Hand-over note: school and office instruments wholesaler

The customer sells drawing sets to schools and offices. He wants a spring bow compass with a centre wheel and two steel points, used as a divider and for scribing small circles. Pupils broke his plastic ones, so this one is to be metal. He will take 50,000 a year and wants a factory cost of no more than 2.50 euros each.

What he needs:
- The points open to at least 40 mm and close to 2 mm or less.
- One turn of the wheel changes the spread by no more than 3 mm, so that it can be set finely. Shut to wide open takes no more than 25 turns.
- A setting stays put until the user changes it.
- Users reset or replace a worn point without tools.
- The hand puts up to 10 N on a point, along it. A point must not slip, and nothing may come apart.
- Scribing drags a point with up to 2 N, in any direction across it. The point should give no more than 0.3 mm.
- It lives indoors, in school bags and damp hands, and must not rust in normal use.
- Shut, it lies in the pocket of his existing case: 130 mm long, 35 mm wide and 15 mm deep.
- It weighs no more than 35 g, so that it is light to twirl.
- Threads are ISO metric coarse, because those are the gauges the factory has.

The factory makes small metal goods. Its tools must open along one line, as there is no money for side movements. It can grind round work in the ordinary way down to 0.6 mm diameter; anything thinner takes extra passes and costs more.

**Design reasoning**

## Reach, turns and loads

The case gives 130 mm of length. I take 78 mm from pivot to point, 16.4 mm for the spring and 20 mm for the handle, which makes 114 mm. At 78 mm, a 40 mm spread needs each leg to swing asin(20/78) = 15°. I allow 18.1°.

Three loads matter: 10 N along a point, 2 N of drag towards the other point, and 2 N of drag along the circle. The second reaches the adjusting screw enlarged by the leg's leverage. The third tries to twist the leg out of its plane.

## Moving both legs from one wheel

One choice is a thread in one leg only, with a plain swivel in the other. With M2 x 0.4 that changes the spread by about 1.2 mm a turn, so the 38 mm range takes some 30 turns. The brief allows 25. I use a right-hand thread on one half of the spindle and a left-hand thread on the other. Both legs then move 0.4 mm a turn and the wheel stays central.

The spindle's height follows from two limits. Less than about 21 mm below the pivot, a turn exceeds 3 mm (2 x 78 x 0.4 / 21 = 3.0). Beyond about 41 mm, a spindle for 40 mm of spread no longer fits the 35 mm case. I put it at 26.6 mm, where a turn gives 2.3 mm shut and 2.5 mm wide open. The nuts travel 8 mm each, or 20 turns.

Threads cut straight into the legs would bind as the legs tilt. Each leg therefore carries a separate brass nut with a ball-shaped back that rocks in a hollow. Flats on its nose, 2.6 mm apart in a 2.7 mm slot, stop it turning. Its tail is rolled over behind two ledges, with 0.05 mm of end play, so the nut also holds the leg against an inward push.

The nuts make the end stops too. Shut, their tails land on the wheel with the legs parallel and the points 0.8 mm apart. Open, their collars land on the spindle's peened ends, with the points 49 mm apart. A forced wheel therefore doesn't press the feet or the leg tops together.

## A pivot that the spring keeps tight

Legs lapped on a riveted pin are the obvious hinge. The pin needs a hole from front to back while the spindle needs one from side to side, and a tool opening along one line cannot form both. The pin also needs running clearance. Play of 0.05 mm there moves a point by 0.05 x (78 - 26.6) / 26.6 = 0.1 mm.

Instead, each leg has a 90° vee that the spring presses onto a turned brass spool with a 4 mm waist. There is no play to take up, and both legs can be the same piece.

The spring is a ring of 0.76 x 8 mm strip, 16.4 mm outside. Its tongues push into pockets in the legs' outer faces, 1.7 mm above the pivot axis when shut and 2.7 mm when open. The squeeze, 49 N shut and 24 N open, thus seats the vees and also swings the feet apart. Each nut is loaded with 49 x 1.7 / 26.6 = 3 N, which keeps the thread on one flank.

The worst section of the spring is beside the handle's rivet hole, where 6 mm of width is left: 49 N x 14 mm / 0.58 mm³ = 1190 MPa. That calls for spring steel, hardened after forming to about 49 HRC.

## Legs for 100,000 castings a year

Each leg needs a vee, a spring pocket, a nut seat, a slot, a rim recess, a bolt hole and a needle groove. Milling these in brass bar means seven cuts on 100,000 legs, which the 2.50 euros won't bear. A channel folded from thin sheet has no depth for the vee or the groove and needs inserts.

I choose a solid zinc die casting. All seven openings face the inner or outer side, so a plain two-part die forms them. One pattern serves both legs.

The section is 3.55 x 6 mm. Before its openings are taken out, a bar of this size and 79 mm long weighs 11 g, so the 35 g limit allows solid legs. The sides are ground flat to run between the spool's flanges, and the legs are bright plated. The tops taper on the inside; square ones would meet at 9.7° a leg, about halfway through the travel.

## Points that the user can change

Each needle is 0.9 mm carbon steel wire, hardened to 52 HRC. It lies in a groove and passes through the eye of a clamp bolt. A knurled nut outside the leg draws the bolt outward and pinches the needle against the groove's floor. Fingers give perhaps 40 N mm, so the pull is about 40 / (0.2 x 2) = 100 N, and the groove alone holds 0.15 x 100 = 15 N. With the needle out, a step in the leg keeps the bolt from falling through.

The last 2.2 mm of the needle is thinner than 0.6 mm and needs the dearer grinding passes. I accept that for a sharp tip.

## Wheel, spindle and handle

Turning wheel and spindle as one piece from 12.5 mm bar wastes over nine tenths of it. I head the spindle from steel wire, roll its threads, and press its 3 mm seat into a turned brass wheel, which is then staked. The wheel stands 3.25 mm beyond the legs at front and back for the finger, and fits the 15 mm case.

The handle is turned brass with a 5 mm knurled grip. Its stem is riveted into an oblong hole in the spring. Brass pieces, bolts, needles and spring are nickel plated; the spindle is blackened and oiled. Plating can make steel as hard as the spring and needles brittle, so these are baked at about 200 °C straight after it.

No finished parts are bought, only zinc alloy, wire, strip and bar, including rod already drawn with a knurl for the clamp nuts.

## Order of assembly

1. Rivet the handle into the spring.
2. Press the spindle into the wheel and stake it.
3. Roll a spindle nut into each leg, and fit the clamp bolt and nut loosely.
4. Spin the first leg onto its thread, up to a gauge on the wheel. Set the spool in its vee.
5. Spin on the second leg to the same gauge and rock it onto the spool.
6. Peen both spindle ends, before the spring loads the nuts.
7. Wind the legs open, hook in one spring tongue and spring the other over.
8. Fit and level the needles, grease thread and pivot, and run the full travel.

## Check against the brief

- **Opening, 40 mm:** met, 49 mm.
- **Closing, 2 mm:** met, 0.8 mm, or 1.4 mm if one nut leads by half a turn.
- **Spread per turn, 3 mm:** met, 2.5 mm at most.
- **Turns, 25:** met, 20.
- **Holding a setting:** to be tested. The thread's 4° lead angle should lock. The wheel has no friction insert and turns very lightly when opening. If a touch shifts it, one nut needs a nylon patch.
- **Points changed without tools:** met: half a turn of the clamp nut by hand frees the needle.
- **10 N on a point:** to be tested. Wide open, with the handle held rigid, I estimate that 8 N on one point starts to lift the far spring tongue in its pocket, and that it takes over 10 N to draw it out. The new pockets must keep it seated beyond 10 N. The clamp's 15 N rests on a guessed finger torque, so slip is tested too.
- **0.3 mm under 2 N, along the circle:** missed. The vees bear on the waist to 2.76 mm either side of the middle, so they hold up to 24 x 2.76 / 78 = 0.8 N wide open and 1.7 N shut. Beyond that the leg tilts until the flanges stop it. After plating they have 0.036 mm of play over 5.2 mm of height, so the point gives 0.036 x 78 / 5.2 = 0.5 mm against the spool. The spool can tilt as much in the other leg, which makes about 1 mm between the points. A closer fit could bind once plated. The vees and spool must be widened until squeeze times half-width exceeds 2 x 78 = 156 N mm wide open by a fifth, as the squeeze is only calculated: 6 mm either side at 32 N, which the spring asked for below must give. That adds mass and nearly fills the case's 15 mm.
- **0.3 mm under 2 N, inward:** missed. The spindle is held only by its two nuts, so with the other point planted the drag takes up the end play of both. That gives 0.15 mm at each point, or 0.3 mm between them, and thread slack and bending add to it. In a larger ring the present strip, already at 1190 MPa, could only squeeze less. The bow spring therefore needs a wider strip as well as a larger ring and higher pockets, so that its moment on each leg, now 49 x 1.7 = 83 N mm shut and 24 x 2.7 = 65 N mm open, also stays a fifth above 156 N mm and keeps the slack taken up. Its size and stress have to be worked out; the wheel will turn harder and the mass rise. The needle must also be 1.2 mm thick, with groove and eye to suit. It stands free for 12 mm below the clamp bolt, where 0.9 mm wire bends 2 x 12³ / (3 x 206,000 x 0.032) = 0.17 mm. By estimate its taper and the leg add 0.1 mm each, which makes 0.37 mm even without slack. Wire of 1.2 mm bends 0.05 mm, which makes 0.25 mm.
- **0.3 mm under 2 N, outward:** to be tested. The drag adds to the spring's push, so no slack opens, and the groove's floor backs the needle down to the foot. By estimate the point gives under 0.25 mm.
- **Rust:** missed. The plating is thin and must be tested. The blackened spindle will rust once damp hands wear off its oil; it must be of stainless wire, as peening could crack plating.
- **Case:** met as modelled, 114 x 30 x 12.5 mm; to be checked again with the wider spool and larger spring.
- **Mass, 35 g:** to be checked again. It is 29 g as modelled, but the wider leg tops, spool and spring strip could use up the 6 g left.
- **ISO coarse threads:** met in size and pitch, M2 x 0.4 throughout. The left-hand thread needs gauges that the factory lacks; they must be bought, and their cost counted, before release.
- **Cost, 2.50 euros:** not costed. The single leg casting, the plain die and the headed spindle serve it. Before the die is ordered, every piece must be priced, with the needles' extra grinding.

Other weak spots remain. A hard pinch on the open legs, about 24 N at the clamps by estimate, starts to bend the zinc at the slot. A hand can pinch harder, so the cheeks beside the slot must be thickened. The spindle nuts have only 0.3 mm of brass between thread and flats; their strength against a forced wheel has to be worked out. The spring yields slightly beside its rivet hole when it is first spread over its gauge; the new one must not. The left- and right-hand nuts are unmarked and must be kept apart until the left-hand collar gets a groove.

The changes asked for above are not yet in the model that follows. The order for the leg die and the tests of 10 N and of holding a setting wait for them.

design.py (build123d, millimetres) builds the pieces and their assembly, and ends with product, the parts list, where each made piece names the folder of its shop programs. Its other words: bodies: what moves as one, the first standing still; joins: how the copies of a body hold; joints: a tree, each at 0 in the pose drawn; holds_by: the pair that keeps a setting, or hand, or load; flexible: thin and springy; stops: copies that meet at the end of a range; loops: pins that close a linkage; springs: their two ends; order: each copy with the way it comes from, and how far; show: about six seconds of the product at work; stands: false if it is held, hung or bolted down; set: formed after fitting; yearly: how many are made in a year; spec: the ratings, loads, sizes and flows of such a product.

FILE: design.py
"""Spring bow compass with a centre wheel and two steel points."""
from math import asin, atan, cos, degrees, hypot, radians, sin, sqrt, tan

from build123d import *


THREAD, PITCH, TIP_EDGE = 2, 0.4, 0.2  # M2 x 0.4 on spindle and clamps
BLANK_D, RUNOUT = 1.7, 1.5 * PITCH  # plain shank of a rolled thread; it gives a pitch diameter that is within 6g once plated
KNURL_DEPTH = 0.2  # straight knurls, DIN 82 RAA
SPREAD = 5.4  # degrees of each leg from the middle

# Leg: origin on the pivot, x outward, z up the leg
INNER, OUTER, EDGE = 1.15, 4.7, 0.5
THICK = 6  # front to back: the cheeks beside the spindle slot bear a pinch on the open legs
PARTING = INNER + EDGE
TOP, TOP_INNER, TAPER_Z = 6.7, 2.3, 2.6
RELIEF_Z = (-34, -32.5, -21.5, -18)
HEEL_Z, FACET_Z, TOE_Z, TOE_W = -68.6, -70.8, -72.2, 2
NUT_AT, CLAMP_Z = (OUTER + 0.7, -26.6), -65
SLOT_L, SLOT_DROP = 5.2, 0.3
SLOT_W, SLOT_FLARE, DRAFT = 2.7, 10, 1.5  # the slot's upper end flares inward
SEAT_PLAY = 0.03  # the nut's seat is this much larger in radius than its ball
RECESS_W, RECESS_Z, RECESS_FLOOR = 3.7, (-2.1, 3.3), 2.6  # room for the nut's rim as it rocks
LEDGE_R = 3.7  # the ledges on which the rim rides are curved about the centre of the nut's ball, and leave the cheeks their depth
BOLT_PLAY, TAKE_UP = 0.2, 0.4  # the clamp bolt's hole has the shape of its head, and so far behind it a step that keeps it in
GROOVE_W, GROOVE_L, GROOVE_DEPTH = 1.1, 22, 3.2

# Needle: origin at its point, which lies at TIP on the leg
NEEDLE_D, TAPER_L = 0.9, 5.5
TIP_D, POINT_D, POINT_L = 0.04, 0.6, 2.2  # ground to the tip, which is nearly three times as steep as the taper
TIP, LEAN = (0.4, -78), 4.5
NEEDLE_L, NEEDLE_EDGE = 20, 0.2  # its chamfered end finds the bolt's eye

# Spool
FLANGE_D, FLANGE_T, SPOOL_HOLE, SPOOL_EDGE = 6.2, 0.6, 2.1, 0.15
WAIST_D, WAIST_L = 4, THICK + 0.07  # the flanges guide the legs' ground sides, with 0.04 of play once plated
VEE, VEE_FLOOR = WAIST_D / sqrt(2), WAIST_D / 2 + 0.15  # the spring presses a greased 90 degree vee in each leg onto the waist
SPOOL_SEAT = [(0, -VEE), (VEE_FLOOR, VEE_FLOOR - VEE), (VEE_FLOOR, VEE - VEE_FLOOR), (0, VEE)]
CRADLE_X = 0.4  # the vee's lower flank runs on under the waist, so the spool stays in if a leg is forced off it

# Bow spring: origin at the middle of the ring, BOW_Z above the pivot
BOW_D, BOW_T, BOW_W, BOW_Z = 16.4, 0.76, 8, 8.2
BOW_R = BOW_D / 2 - BOW_T
CURL, END_W, END_TAPER = 240, 5, 5.5  # degrees of ring, and its tapered ends
HOOK, HOOK_R = 40, 3.1  # each end turns in by so many degrees more, to meet its pocket nearly square
FLAT, TAIL = 0.8, 1.2  # straight before and after that bend
TONGUE_W, TONGUE_L = 3.5, 1.5  # a tongue on each end rocks in a pocket of the leg
POCKET_W, POCKET_H, POCKET_ROOF = TONGUE_W + 0.1, BOW_T + 0.05, 23  # it has a square ledge, and a roof that rises so many degrees
RIVET_W, RIVET_L = 2, 2.4  # oblong hole that keys the riveted stem
BOW_FREE = 15  # degrees that it is curled further than it sits: it squeezes with 49 N shut and 24 N open

# Handle: origin on top of the spring
FOOT_D, RIDGE_D, RIDGE_Z, NECK_R = 3, 4.2, 2, 2
GRIP_D, GRIP_Z, HANDLE_L, GRIP_EDGE, GRIP_TEETH = 5, 4, 20, 0.5, 26
DOME_H = 1.3

# Spindle and thumbwheel
SPINDLE_L = 30
PEEN_D, PEEN_L, PEEN_R = 2.4, 0.9, 0.7  # both ends are peened over once the nuts are on, and stop them wide open
WHEEL_D, WHEEL_T, WHEEL_EDGE, WHEEL_TEETH = 12.5, 1.8, 0.2, 78
STAKE_D, STAKE_W, STAKE_DEPTH = 4.4, 0.5, 0.3
SEAT_D, SEAT_L, SEAT_EDGE = 3, 1.3, 0.15  # knurled seat with a lead-in
WHEEL_BORE, WHEEL_HOLE = 2.9, 2.1  # the seat is pressed in up to the step between these

# Spindle nut: origin at the centre of its ball-shaped back, z outward
COLLAR_D, COLLAR_L, COLLAR_EDGE = 3.7, 0.7, 0.2
NOSE_D, NOSE_FLATS, NOSE_L = 3.1, 2.6, 2.5
TAIL_BORE, TAIL_L = 2.1, 4.5  # its hollow tail reaches through the leg, and lands on the wheel when the legs are shut
RIM_D, RIM_R, END_PLAY = 3.5, 0.25, 0.05  # the tail is rolled over to a rim behind the leg's ledges
BALL_L = sqrt(COLLAR_D**2 - NOSE_D**2) / 2

# Clamp bolt (origin on the needle's axis, z outward) and clamp nut
BOLT_L, HEAD_OUT, HEAD_R, HEAD_FLATS = 6.6, 1.2, 0.8, 2.1
HEAD_D, HEAD_IN, EYE_D = 2.6, 1.1, 1.2  # the eye is square to the flats, and passes the leaning needle either way round
EYE_Z = (EYE_D - NEEDLE_D - HEAD_FLATS * tan(radians(LEAN))) / 2  # its far wall bears on the needle
KNOB_D, KNOB_T, KNOB_EDGE, KNOB_TEETH, BOSS_D, BOSS_L = 6.2, 1.5, 0.15, 32, 4, 0.9


def swung(point, angle):
    """A point (x, z), turned about the origin as the right leg turns when it opens."""
    x, z = point
    a = radians(angle)
    return x * cos(a) - z * sin(a), x * sin(a) + z * cos(a)


TIP_X, TIP_Z = swung(TIP, SPREAD)
PIVOT_Z = -TIP_Z
NUT_X, NUT_Z = swung(NUT_AT, SPREAD)
EYE_X = TIP[0] + (CLAMP_Z - TIP[1]) * tan(radians(LEAN))
NEEDLE_AT = Pos(TIP[0], 0, TIP[1]) * Rot(0, LEAN, 0)
# The end of the ring, and the edge on which the right tongue bears: x runs on along the strip, z outward through it
RING_END = Plane(Rot(0, CURL / 2, 0) * Pos(0, 0, BOW_R))
BOW_END = Plane(RING_END.location * Pos(FLAT, 0, -HOOK_R) * Rot(0, HOOK, 0) * Pos(TAIL, 0, HOOK_R))
TONGUE_X, TONGUE_Z = BOW_END.origin.X, BOW_Z + BOW_END.origin.Z
POCKET_AT = swung((TONGUE_X, TONGUE_Z), -SPREAD)
STANDING = (Align.CENTER, Align.CENTER, Align.MIN)


def knurl_grooves(d, teeth, z0, z1):
    with BuildPart() as grooves:
        with BuildSketch(Plane.XY.offset(z0)):
            with PolarLocations(d / 2, teeth):
                Polygon((-KNURL_DEPTH, 0), (0, -KNURL_DEPTH), (0, KNURL_DEPTH), align=None)
        extrude(amount=z1 - z0)
    return grooves.part


def leg_cores():
    """The openings that the die's core forms from the leg's inner face."""
    with BuildPart() as cores:
        with BuildSketch(Plane.YZ.offset(RECESS_FLOOR)):  # recess for the nut's rim, and its ledges
            with Locations((0, NUT_AT[1] + sum(RECESS_Z) / 2)):
                SlotOverall(RECESS_Z[1] - RECESS_Z[0], RECESS_W, rotation=90)
        extrude(amount=-RECESS_FLOOR, taper=-DRAFT)
        with Locations((NUT_AT[0], 0, NUT_AT[1])):
            Cylinder(LEDGE_R, THICK, rotation=(90, 0, 0), mode=Mode.SUBTRACT)
        for x in (OUTER, 0):  # spindle slot
            draft, flare = [(OUTER - x) * tan(radians(a)) for a in (DRAFT, SLOT_FLARE)]
            with BuildSketch(Plane.YZ.offset(x)):
                with Locations((0, NUT_AT[1] - SLOT_DROP + (flare - draft) / 2)):
                    SlotOverall(SLOT_L + flare + draft, SLOT_W + 2 * draft, rotation=90)
        loft()
        with BuildSketch(Plane.YZ.offset(OUTER)):  # hole for the clamp bolt's shank
            with Locations((0, CLAMP_Z)):
                Circle((THREAD + BOLT_PLAY) / 2)
        extrude(amount=-OUTER, taper=-DRAFT)
        step = EYE_X + HEAD_IN + TAKE_UP
        with BuildSketch(Plane.YZ.offset(step)):  # pocket that keys its head
            with Locations((0, CLAMP_Z)):
                Circle((HEAD_D + BOLT_PLAY) / 2)
                Rectangle(THICK, HEAD_FLATS + BOLT_PLAY, mode=Mode.INTERSECT)
        extrude(amount=-step, taper=-DRAFT)
        with BuildSketch(Plane(NEEDLE_AT * Pos((NEEDLE_D - GROOVE_W) / 2, 0, 0))):  # needle groove
            Circle(GROOVE_W / 2)
            Trapezoid(GROOVE_W + 2 * GROOVE_DEPTH * tan(radians(DRAFT)), GROOVE_DEPTH, 90 - DRAFT, rotation=-90, align=(Align.CENTER, Align.MAX))
        extrude(amount=GROOVE_L)
    return cores.part


def nut_seat():
    """The hollow in the leg's outer face, in which the nut's ball bears."""
    r = COLLAR_D / 2 + SEAT_PLAY
    return Pos(NUT_AT[0] + sqrt(r**2 - NOSE_D**2 / 4) - BALL_L, 0, NUT_AT[1]) * Solid.make_sphere(r)


def make_leg():
    half = THICK / 2
    with BuildPart() as leg:
        with BuildSketch(Plane.XY.offset(TOP)) as section:
            with Locations((INNER, 0)):
                Rectangle(OUTER - INNER, THICK, align=(Align.MIN, Align.CENTER))
            chamfer(section.vertices(), EDGE)
        extrude(amount=TOE_Z - TOP)
        with BuildSketch(Plane.XZ):  # cradle under the spool
            Polygon((CRADLE_X, 0), (CRADLE_X, -VEE), (INNER, -FLANGE_D / 2), (INNER, 0), align=None)
        extrude(amount=half - EDGE, both=True)
        with BuildSketch(Plane.XZ):  # tapered top, wheel relief, slanted foot and spool seat
            Polygon((INNER, TAPER_Z), (TOP_INNER, TOP), (INNER, TOP), align=None)
            Polygon(*zip((INNER, PARTING, PARTING, INNER), RELIEF_Z), align=None)
            Polygon((OUTER, HEEL_Z), (PARTING, TOE_Z), (OUTER, TOE_Z), align=None)
            Polygon(*SPOOL_SEAT, align=None)
        extrude(amount=THICK, both=True, mode=Mode.SUBTRACT)
        for s in (1, -1):  # facets on both sides of the foot
            root = Vector(PARTING, s * half, FACET_Z)
            heel, toe = Vector(OUTER, s * half, HEEL_Z) - root, Vector(PARTING, s * TOE_W / 2, TOE_Z) - root
            split(bisect_by=Plane(root, z_dir=heel.cross(toe) * s), keep=Keep.BOTTOM)
        with BuildSketch(Plane.XZ):  # pocket for the spring's tongue
            with Locations(POCKET_AT):
                ledge, roof = [OUTER * tan(radians(a)) for a in (DRAFT, POCKET_ROOF)]
                Polygon((0, 0), (0, -POCKET_H), (OUTER, -POCKET_H - ledge), (OUTER, roof), align=None)
        extrude(amount=POCKET_W / 2, both=True, mode=Mode.SUBTRACT)
        add(leg_cores(), mode=Mode.SUBTRACT)
        add(nut_seat(), mode=Mode.SUBTRACT)
    return leg.part


def make_bow_spring():
    with BuildPart() as bow:
        with BuildSketch(Plane.XZ):
            with BuildLine():
                ring = CenterArc((0, 0), BOW_R + BOW_T / 2, 90, -CURL / 2)
                flat = Line(ring @ 1, ring @ 1 + (ring % 1) * FLAT)
                hook = JernArc(flat @ 1, flat % 1, HOOK_R + BOW_T / 2, -HOOK)
                Line(hook @ 1, hook @ 1 + (hook % 1) * TAIL)
            trace(line_width=BOW_T)
        extrude(amount=BOW_W / 2, both=True)
        with BuildSketch(RING_END):  # tapered end
            Polygon((-END_TAPER / 2, BOW_W / 2), (END_TAPER / 2, END_W / 2), (END_TAPER, END_W / 2), (END_TAPER, BOW_W / 2), align=None)
            mirror(about=Plane.XZ)
        extrude(amount=END_TAPER / 2, both=True, mode=Mode.SUBTRACT)
        with BuildSketch(BOW_END):  # tongue
            Rectangle(2 * TONGUE_L, BOW_W)
            Rectangle(2 * TONGUE_L, TONGUE_W, mode=Mode.SUBTRACT)
        extrude(amount=2 * BOW_T, both=True, mode=Mode.SUBTRACT)
        mirror(about=Plane.YZ)
        with BuildSketch():
            SlotOverall(RIVET_L, RIVET_W)
        extrude(amount=BOW_D, mode=Mode.SUBTRACT)
    return bow.part


def handle_grip():
    """The handle above the spring."""
    r = GRIP_D / 2
    with BuildPart() as grip:
        with BuildSketch(Plane.XZ):
            with BuildLine():
                neck = RadiusArc((RIDGE_D / 2, RIDGE_Z), (RIDGE_D / 2, GRIP_Z), NECK_R)
                Polyline(neck @ 1, (r, GRIP_Z + GRIP_EDGE), (r, HANDLE_L - GRIP_EDGE), (r - GRIP_EDGE, HANDLE_L),
                         (0, HANDLE_L), (0, 0), (FOOT_D / 2, 0), neck @ 0)
            make_face()
        revolve(axis=Axis.Z)
        add(knurl_grooves(GRIP_D, GRIP_TEETH, GRIP_Z, HANDLE_L), mode=Mode.SUBTRACT)
    return grip.part


def make_handle():
    """As riveted: foot and dome are bedded on the spring, and the stem fills its hole."""
    with BuildPart() as handle:
        with BuildSketch(Plane.XZ):
            with BuildLine():
                dome = TangentArc((0, -BOW_T - DOME_H), (FOOT_D / 2, -BOW_T), tangent=(1, 0))
                Polyline(dome @ 1, (FOOT_D / 2, 0), (0, 0), dome @ 0)
            make_face()
        revolve(axis=Axis.Z)
        add(Pos(0, 0, -BOW_D / 2) * make_bow_spring(), mode=Mode.SUBTRACT)
        add(handle_grip())
    return handle.part


def make_spool():
    with BuildPart() as spool:
        Cylinder(FLANGE_D / 2, WAIST_L + 2 * FLANGE_T)
        chamfer(spool.edges().filter_by(GeomType.CIRCLE), SPOOL_EDGE)
        Cylinder(FLANGE_D, WAIST_L, mode=Mode.SUBTRACT)
        Cylinder(WAIST_D / 2, WAIST_L)
        Hole(SPOOL_HOLE / 2)
    return spool.part


def spindle_blank(length):
    """The spindle before it is peened: right-hand thread on +z, left-hand on -z."""
    with BuildPart() as spindle:
        Cylinder(SEAT_D / 2, SEAT_L)
        chamfer(spindle.edges().filter_by(GeomType.CIRCLE), SEAT_EDGE)
        Cylinder(BLANK_D / 2, SEAT_L + 2 * RUNOUT)
        with Locations((0, 0, SEAT_L / 2 + RUNOUT)):
            Cylinder(THREAD / 2, (length - SEAT_L) / 2 - RUNOUT, align=STANDING)
        chamfer(spindle.edges().sort_by(Axis.Z)[-1], TIP_EDGE)
        mirror(about=Plane.XY)
    return spindle.part


def make_spindle():
    with BuildPart() as spindle:
        with Locations((0, 0, SPINDLE_L / 2 - PEEN_L)):  # peened ends
            Cylinder(PEEN_D / 2, PEEN_L, align=STANDING)
        fillet(spindle.edges().sort_by(Axis.Z)[-1], PEEN_R)
        mirror(about=Plane.XY)
        add(spindle_blank(SPINDLE_L - PEEN_L))
    return spindle.part


def wheel_blank():
    """The thumbwheel before it is staked."""
    with BuildPart() as wheel:
        Cylinder(WHEEL_D / 2, WHEEL_T)
        chamfer(wheel.edges().filter_by(GeomType.CIRCLE), WHEEL_EDGE)
        with Locations(Plane.YX.offset(WHEEL_T / 2)):
            CounterBoreHole(WHEEL_HOLE / 2, WHEEL_BORE / 2, (WHEEL_T + SEAT_L) / 2)
        add(knurl_grooves(WHEEL_D, WHEEL_TEETH, -WHEEL_T / 2, WHEEL_T / 2), mode=Mode.SUBTRACT)
    return wheel.part


def make_thumbwheel():
    face, ring, lip = -WHEEL_T / 2, STAKE_D / 2, SEAT_D / 2 - SEAT_EDGE
    with BuildPart() as wheel:
        add(wheel_blank())
        with BuildSketch(Plane.XZ):  # mark of the ring punch, whose wedge drives the brass inward
            Polygon((ring, face), (ring, face + STAKE_DEPTH), (ring - STAKE_W, face), align=None)
        revolve(axis=Axis.Z, mode=Mode.SUBTRACT)
        with BuildSketch(Plane.XZ):  # lip that it closes over the chamfer of the spindle's seat
            Polygon((lip, face), (SEAT_D / 2, face), (SEAT_D / 2, SEAT_EDGE - SEAT_L / 2), (lip, -SEAT_L / 2), align=None)
        revolve(axis=Axis.Z)
    return wheel.part


def nut_body():
    """The spindle nut without its tail."""
    r = COLLAR_D / 2
    with BuildPart() as nut:
        with BuildSketch(Plane.XZ):
            with BuildLine():
                ball = RadiusArc((r, 0), (NOSE_D / 2, -BALL_L), r)
                Polyline(ball @ 0, (r, COLLAR_L - COLLAR_EDGE), (r - COLLAR_EDGE, COLLAR_L), (0, COLLAR_L), (0, -BALL_L), ball @ 1)
            make_face()
        revolve(axis=Axis.Z)
        with BuildSketch(Plane.XY.offset(-BALL_L)):  # flats that keep it from turning in the leg's slot
            Circle(NOSE_D / 2)
            Rectangle(NOSE_FLATS, NOSE_FLATS, mode=Mode.INTERSECT)
        extrude(amount=BALL_L - NOSE_L)
        Hole(THREAD / 2)
    return nut.part


def make_spindle_nut():
    """As rolled over in the leg: it rocks there, and holds the leg both ways."""
    r, bore, rim, rim_z = NOSE_FLATS / 2, TAIL_BORE / 2, RIM_D / 2, -LEDGE_R - END_PLAY
    with BuildPart() as nut:
        with BuildSketch(Plane.XZ) as tail:
            Polygon((bore, -NOSE_L), (bore, -TAIL_L), (rim, -TAIL_L), (rim, rim_z), (r, rim_z), (r, -NOSE_L), align=None)
            fillet(tail.vertices().group_by(Axis.Y)[0], RIM_R)
        revolve(axis=Axis.Z)
        add(nut_body())
    return nut.part


def make_clamp_bolt():
    with BuildPart() as bolt:
        with Locations((0, 0, -HEAD_OUT)):
            Cylinder(HEAD_D / 2, HEAD_OUT + HEAD_IN, align=STANDING)
        fillet(bolt.edges().sort_by(Axis.Z)[0], HEAD_R)
        Box(HEAD_FLATS, 2 * HEAD_D, BOLT_L, mode=Mode.INTERSECT)
        Cylinder(BLANK_D / 2, HEAD_IN + RUNOUT, align=STANDING)
        with Locations((0, 0, HEAD_IN + RUNOUT)):
            Cylinder(THREAD / 2, BOLT_L - HEAD_IN - RUNOUT, align=STANDING)
        chamfer(bolt.edges().sort_by(Axis.Z)[-1], TIP_EDGE)
        with Locations(Pos(0, 0, EYE_Z) * Rot(0, 90, 0)):
            Cylinder(EYE_D / 2, HEAD_D, mode=Mode.SUBTRACT)
    return bolt.part


def make_clamp_nut():
    with BuildPart() as nut:
        with Locations((0, 0, BOSS_L)):
            Cylinder(KNOB_D / 2, KNOB_T, align=STANDING)
        chamfer(nut.edges().filter_by(GeomType.CIRCLE), KNOB_EDGE)
        Cylinder(BOSS_D / 2, BOSS_L, align=STANDING)
        Hole(THREAD / 2)
        add(knurl_grooves(KNOB_D, KNOB_TEETH, BOSS_L, BOSS_L + KNOB_T), mode=Mode.SUBTRACT)
    return nut.part


def make_needle():
    with BuildPart() as needle:
        with BuildSketch(Plane.XZ):
            Polygon((0, 0), (TIP_D / 2, 0), (POINT_D / 2, POINT_L), (NEEDLE_D / 2, TAPER_L), (NEEDLE_D / 2, NEEDLE_L), (0, NEEDLE_L), align=None)
        revolve(axis=Axis.Z)
        chamfer(needle.edges().sort_by(Axis.Z)[-1], NEEDLE_EDGE)
    return needle.part


if __name__ == "__main__":
    leg, needle, bolt, clamp_nut, spindle_nut = make_leg(), make_needle(), make_clamp_bolt(), make_clamp_nut(), make_spindle_nut()
    pivot, along_x = Pos(0, 0, PIVOT_Z), Rot(0, 90, 0)
    left, right = pivot * Rot(0, 0, 180), pivot
    legs = [side * Rot(0, -SPREAD, 0) for side in (left, right)]
    assembly = Compound(children=[
        pivot * Pos(0, 0, BOW_Z + BOW_D / 2) * make_handle(),  # Handle-1
        pivot * Pos(0, 0, BOW_Z) * make_bow_spring(),  # Bow spring-1
        pivot * Rot(90, 0, 0) * make_spool(),  # Spool-1
        *[at * leg for at in legs],  # Leg
        pivot * Pos(0, 0, NUT_Z) * along_x * make_spindle(),  # Spindle-1
        pivot * Pos(0, 0, NUT_Z) * along_x * make_thumbwheel(),  # Thumbwheel-1
        left * Pos(NUT_X, 0, NUT_Z) * along_x * spindle_nut,  # Left-hand nut-1
        right * Pos(NUT_X, 0, NUT_Z) * along_x * spindle_nut,  # Right-hand nut-1
        *[at * Pos(EYE_X, 0, CLAMP_Z) * along_x * bolt for at in legs],  # Clamp bolt
        *[at * Pos(OUTER, 0, CLAMP_Z) * along_x * clamp_nut for at in legs],  # Clamp nut
        *[at * NEEDLE_AT * needle for at in legs],  # Needle
    ])

# The ends of travel: the nuts land on the wheel before the feet meet, and on the spindle's peened ends before the leg tops meet
NUT_ENDS = WHEEL_T / 2 + TAIL_L, SPINDLE_L / 2 - PEEN_L - COLLAR_L
SHUT, OPEN = [degrees(asin(x / hypot(*NUT_AT)) + atan(NUT_AT[0] / NUT_AT[1])) for x in NUT_ENDS]
WHEEL_SHUT, WHEEL_OPEN = [round((x - NUT_X) / PITCH * 360) for x in NUT_ENDS]
X, Y, Z, MINUS_X = [1, 0, 0], [0, 1, 0], [0, 0, 1], [-1, 0, 0]
SPINDLE_Z = PIVOT_Z + NUT_Z
LEFT_NUT, RIGHT_NUT = [[s * NUT_X, 0, SPINDLE_Z] for s in (-1, 1)]
LEFT_POCKET, RIGHT_POCKET = [[s * TONGUE_X, 0, PIVOT_Z + TONGUE_Z] for s in (-1, 1)]


def thread(male, z0, z1, hand="right"):
    # Both hands are drawn as the same plain cylinder
    return {"male": male, "d": THREAD, "pitch": PITCH, "hand": hand, "from": [0, 0, z0], "to": [0, 0, z1]}


def way(side, angle):
    """A direction on the left (-1) or right (1) leg, from its outward one."""
    x, z = swung((1, 0), SPREAD + angle)
    return [side * x, 0, z]

def fitted_leg(n, side, nut):
    """The steps that roll a spindle nut into one leg, and put its clamp on loosely."""
    return {"group": f"leg {n}", "steps": [
        {"put": [f"Leg-{n}"]},
        {"put": [nut], "from": [side, 0, 0], "travel": 6},
        {"put": [f"Clamp bolt-{n}"], "from": way(side, 180), "travel": 10},
        {"put": [f"Clamp nut-{n}"], "from": way(side, 0), "travel": 5}]}


def clamp_joints(name, n, side):
    """The clamp nut screws off; half a turn frees the needle to slide up to its groove's end, or out."""
    x, z = swung((EYE_X, CLAMP_Z), SPREAD)
    on = {"on": f"{name} leg", "at": [side * x, 0, PIVOT_Z + z], "comes_out": True}
    return [
        {"name": f"{name} clamp", "type": "screw", **on, "moves": f"{name} clamp nut", "axis": way(side, 0), "pitch": PITCH,
         "range": [0, round((EYE_X + BOLT_L - OUTER) / PITCH * 360)]},
        {"name": f"{name} point", "type": "slide", **on, "moves": f"{name} needle", "axis": way(side, -90 - LEAN),
         "range": [NEEDLE_L - GROOVE_L, 16], "after": {f"{name} clamp": 180}, "holds_by": [f"Clamp bolt-{n}", f"Needle-{n}"]}]


product = {
    "name": "Spring bow compass",
    "yearly": 50000,

    "pieces": {
        "Handle": {"folder": "handle", "material": "brass C260", "finish": "nickel", "set": True},
        "Bow spring": {"folder": "bow_spring", "material": "spring steel", "finish": "nickel", "flexible": True},  # satin
        "Spool": {"folder": "spool", "material": "brass C360", "finish": "nickel"},
        "Leg": {"folder": "leg", "material": "zinc", "finish": "chrome"},
        "Spindle": {"folder": "spindle", "material": "cold-heading steel C10C", "finish": "blackened steel", "set": True,
                    "threads": [thread(True, s * (SEAT_L / 2 + RUNOUT), s * (SPINDLE_L / 2 - PEEN_L), hand) for s, hand in ((1, "right"), (-1, "left"))]},
        "Thumbwheel": {"folder": "thumbwheel", "material": "brass C260", "finish": "nickel", "set": True},
        "Left-hand nut": {"folder": "left_hand_nut", "material": "brass C260", "finish": "nickel", "set": True, "threads": [thread(False, -NOSE_L, COLLAR_L, "left")]},
        "Right-hand nut": {"folder": "right_hand_nut", "material": "brass C260", "finish": "nickel", "set": True, "threads": [thread(False, -NOSE_L, COLLAR_L)]},
        "Clamp bolt": {"folder": "clamp_bolt", "material": "cold-heading steel C10C", "finish": "nickel", "threads": [thread(True, HEAD_IN + RUNOUT, BOLT_L)]},
        "Clamp nut": {"folder": "clamp_nut", "material": "brass C360", "finish": "nickel", "threads": [thread(False, 0, BOSS_L + KNOB_T)]},
        "Needle": {"folder": "needle", "material": "steel C45", "finish": "nickel"},
    },
    "bodies": {
        "head": ["Handle-1", "Bow spring-1", "Spool-1"],  # spring and handle also ride up 1 mm from the spool as the legs open
        "spindle": ["Spindle-1", "Thumbwheel-1"],
        "left nut": ["Left-hand nut-1"], "right nut": ["Right-hand nut-1"],
        "left leg": ["Leg-1", "Clamp bolt-1"], "right leg": ["Leg-2", "Clamp bolt-2"],
        "left clamp nut": ["Clamp nut-1"], "right clamp nut": ["Clamp nut-2"],
        "left needle": ["Needle-1"], "right needle": ["Needle-2"],
    },
    "joins": [["Handle-1", "Bow spring-1", "stake"], ["Thumbwheel-1", "Spindle-1", "press"], ["Thumbwheel-1", "Spindle-1", "stake"]],
    "joints": [
        # The spindle doesn't touch the head: it hangs in its two nuts, and rises with them as the legs swing out
        {"name": "spindle", "type": "turn-slide", "on": "head", "moves": "spindle", "at": [0, 0, SPINDLE_Z], "axis": Z, "about": X,
         "range": [swung(NUT_AT, a)[1] - NUT_Z for a in (SHUT, OPEN)]},
        {"name": "wheel", "type": "screw", "on": "spindle", "moves": "right nut", "at": RIGHT_NUT, "axis": X, "pitch": PITCH,
         "range": [WHEEL_SHUT, WHEEL_OPEN], "holds_by": ["Right-hand nut-1", "Spindle-1"]},
        {"name": "left thread", "type": "screw", "on": "spindle", "moves": "left nut", "at": LEFT_NUT, "axis": X, "pitch": -PITCH},
        {"name": "right rock", "type": "hinge", "on": "right nut", "moves": "right leg", "at": RIGHT_NUT, "axis": Y},
        {"name": "left rock", "type": "hinge", "on": "left nut", "moves": "left leg", "at": LEFT_NUT, "axis": Y},
        *clamp_joints("left", 1, -1), *clamp_joints("right", 2, 1),
    ],
    # No pin: the spring presses each leg's vee onto the spool
    "loops": [{"between": [leg, "head"], "at": [0, 0, PIVOT_Z], "axis": Y} for leg in ("left leg", "right leg")],
    "stops": [{"joint": "wheel", "at": WHEEL_SHUT, "between": ["Right-hand nut-1", "Thumbwheel-1"]},
              {"joint": "wheel", "at": WHEEL_OPEN, "between": ["Right-hand nut-1", "Spindle-1"]},
              {"joint": "left point", "at": NEEDLE_L - GROOVE_L, "between": ["Needle-1", "Leg-1"]},
              {"joint": "right point", "at": NEEDLE_L - GROOVE_L, "between": ["Needle-2", "Leg-2"]}],
    "springs": [{"copy": "Bow spring-1", "from": ["left leg", LEFT_POCKET], "to": ["right leg", RIGHT_POCKET]}],
    "order": [
        {"group": "spindle", "steps": [{"put": ["Spindle-1"]}, {"put": ["Thumbwheel-1"], "from": X, "travel": 18}]},
        {"put": ["@spindle"]},
        # Each leg is spun onto its own thread, up to the same gauge on the wheel's face, so the wheel stands central
        fitted_leg(1, -1, "Left-hand nut-1"), {"put": ["@leg 1"], "from": MINUS_X, "travel": 16},
        {"put": ["Spool-1"], "from": X, "travel": 8},  # a pin of the fixture holds it by its hole until the bow is on
        fitted_leg(2, 1, "Right-hand nut-1"), {"put": ["@leg 2"], "from": X, "travel": 16},  # spun with its top rocked back, clear of the spool
        # The spindle's ends are peened now, before the bow loads the nuts
        {"group": "bow", "steps": [{"put": ["Bow spring-1"]}, {"put": ["Handle-1"], "from": Z, "travel": 4}]},
        {"put": ["@bow"], "from": Z, "travel": 8},  # one tongue is hooked in and the other sprung over while the legs are wide open
        *[{"put": [f"Needle-{n}"], "from": way(side, -90 - LEAN), "travel": 16} for n, side in ((1, -1), (2, 1))],
    ],
    "show": [{"move": {"wheel": WHEEL_OPEN}, "seconds": 2.5}, {"move": {"wheel": WHEEL_SHUT}, "seconds": 3}, {"move": {"wheel": 0}, "seconds": 1}],
    "stands": False,
    "spec": {"size": [SPINDLE_L, WHEEL_D, PIVOT_Z + BOW_Z + BOW_D / 2 + HANDLE_L], "grams": 29,
             "work": [{"drive": "wheel", "by": "finger", "out": "right rock", "travel": 18}],
             # The hand's pressure on each point, and the drag of scribing: inward, and across the legs' plane
             "loads": [{"on": f"Needle-{n}", "newtons": newtons, "way": toward, "at": [side * TIP_X, 0, 0]}
                       for n, side in ((1, -1), (2, 1)) for newtons, toward in ((10, Z), (2, [-side, 0, 0]), (2, [0, side, 0]))]},
}
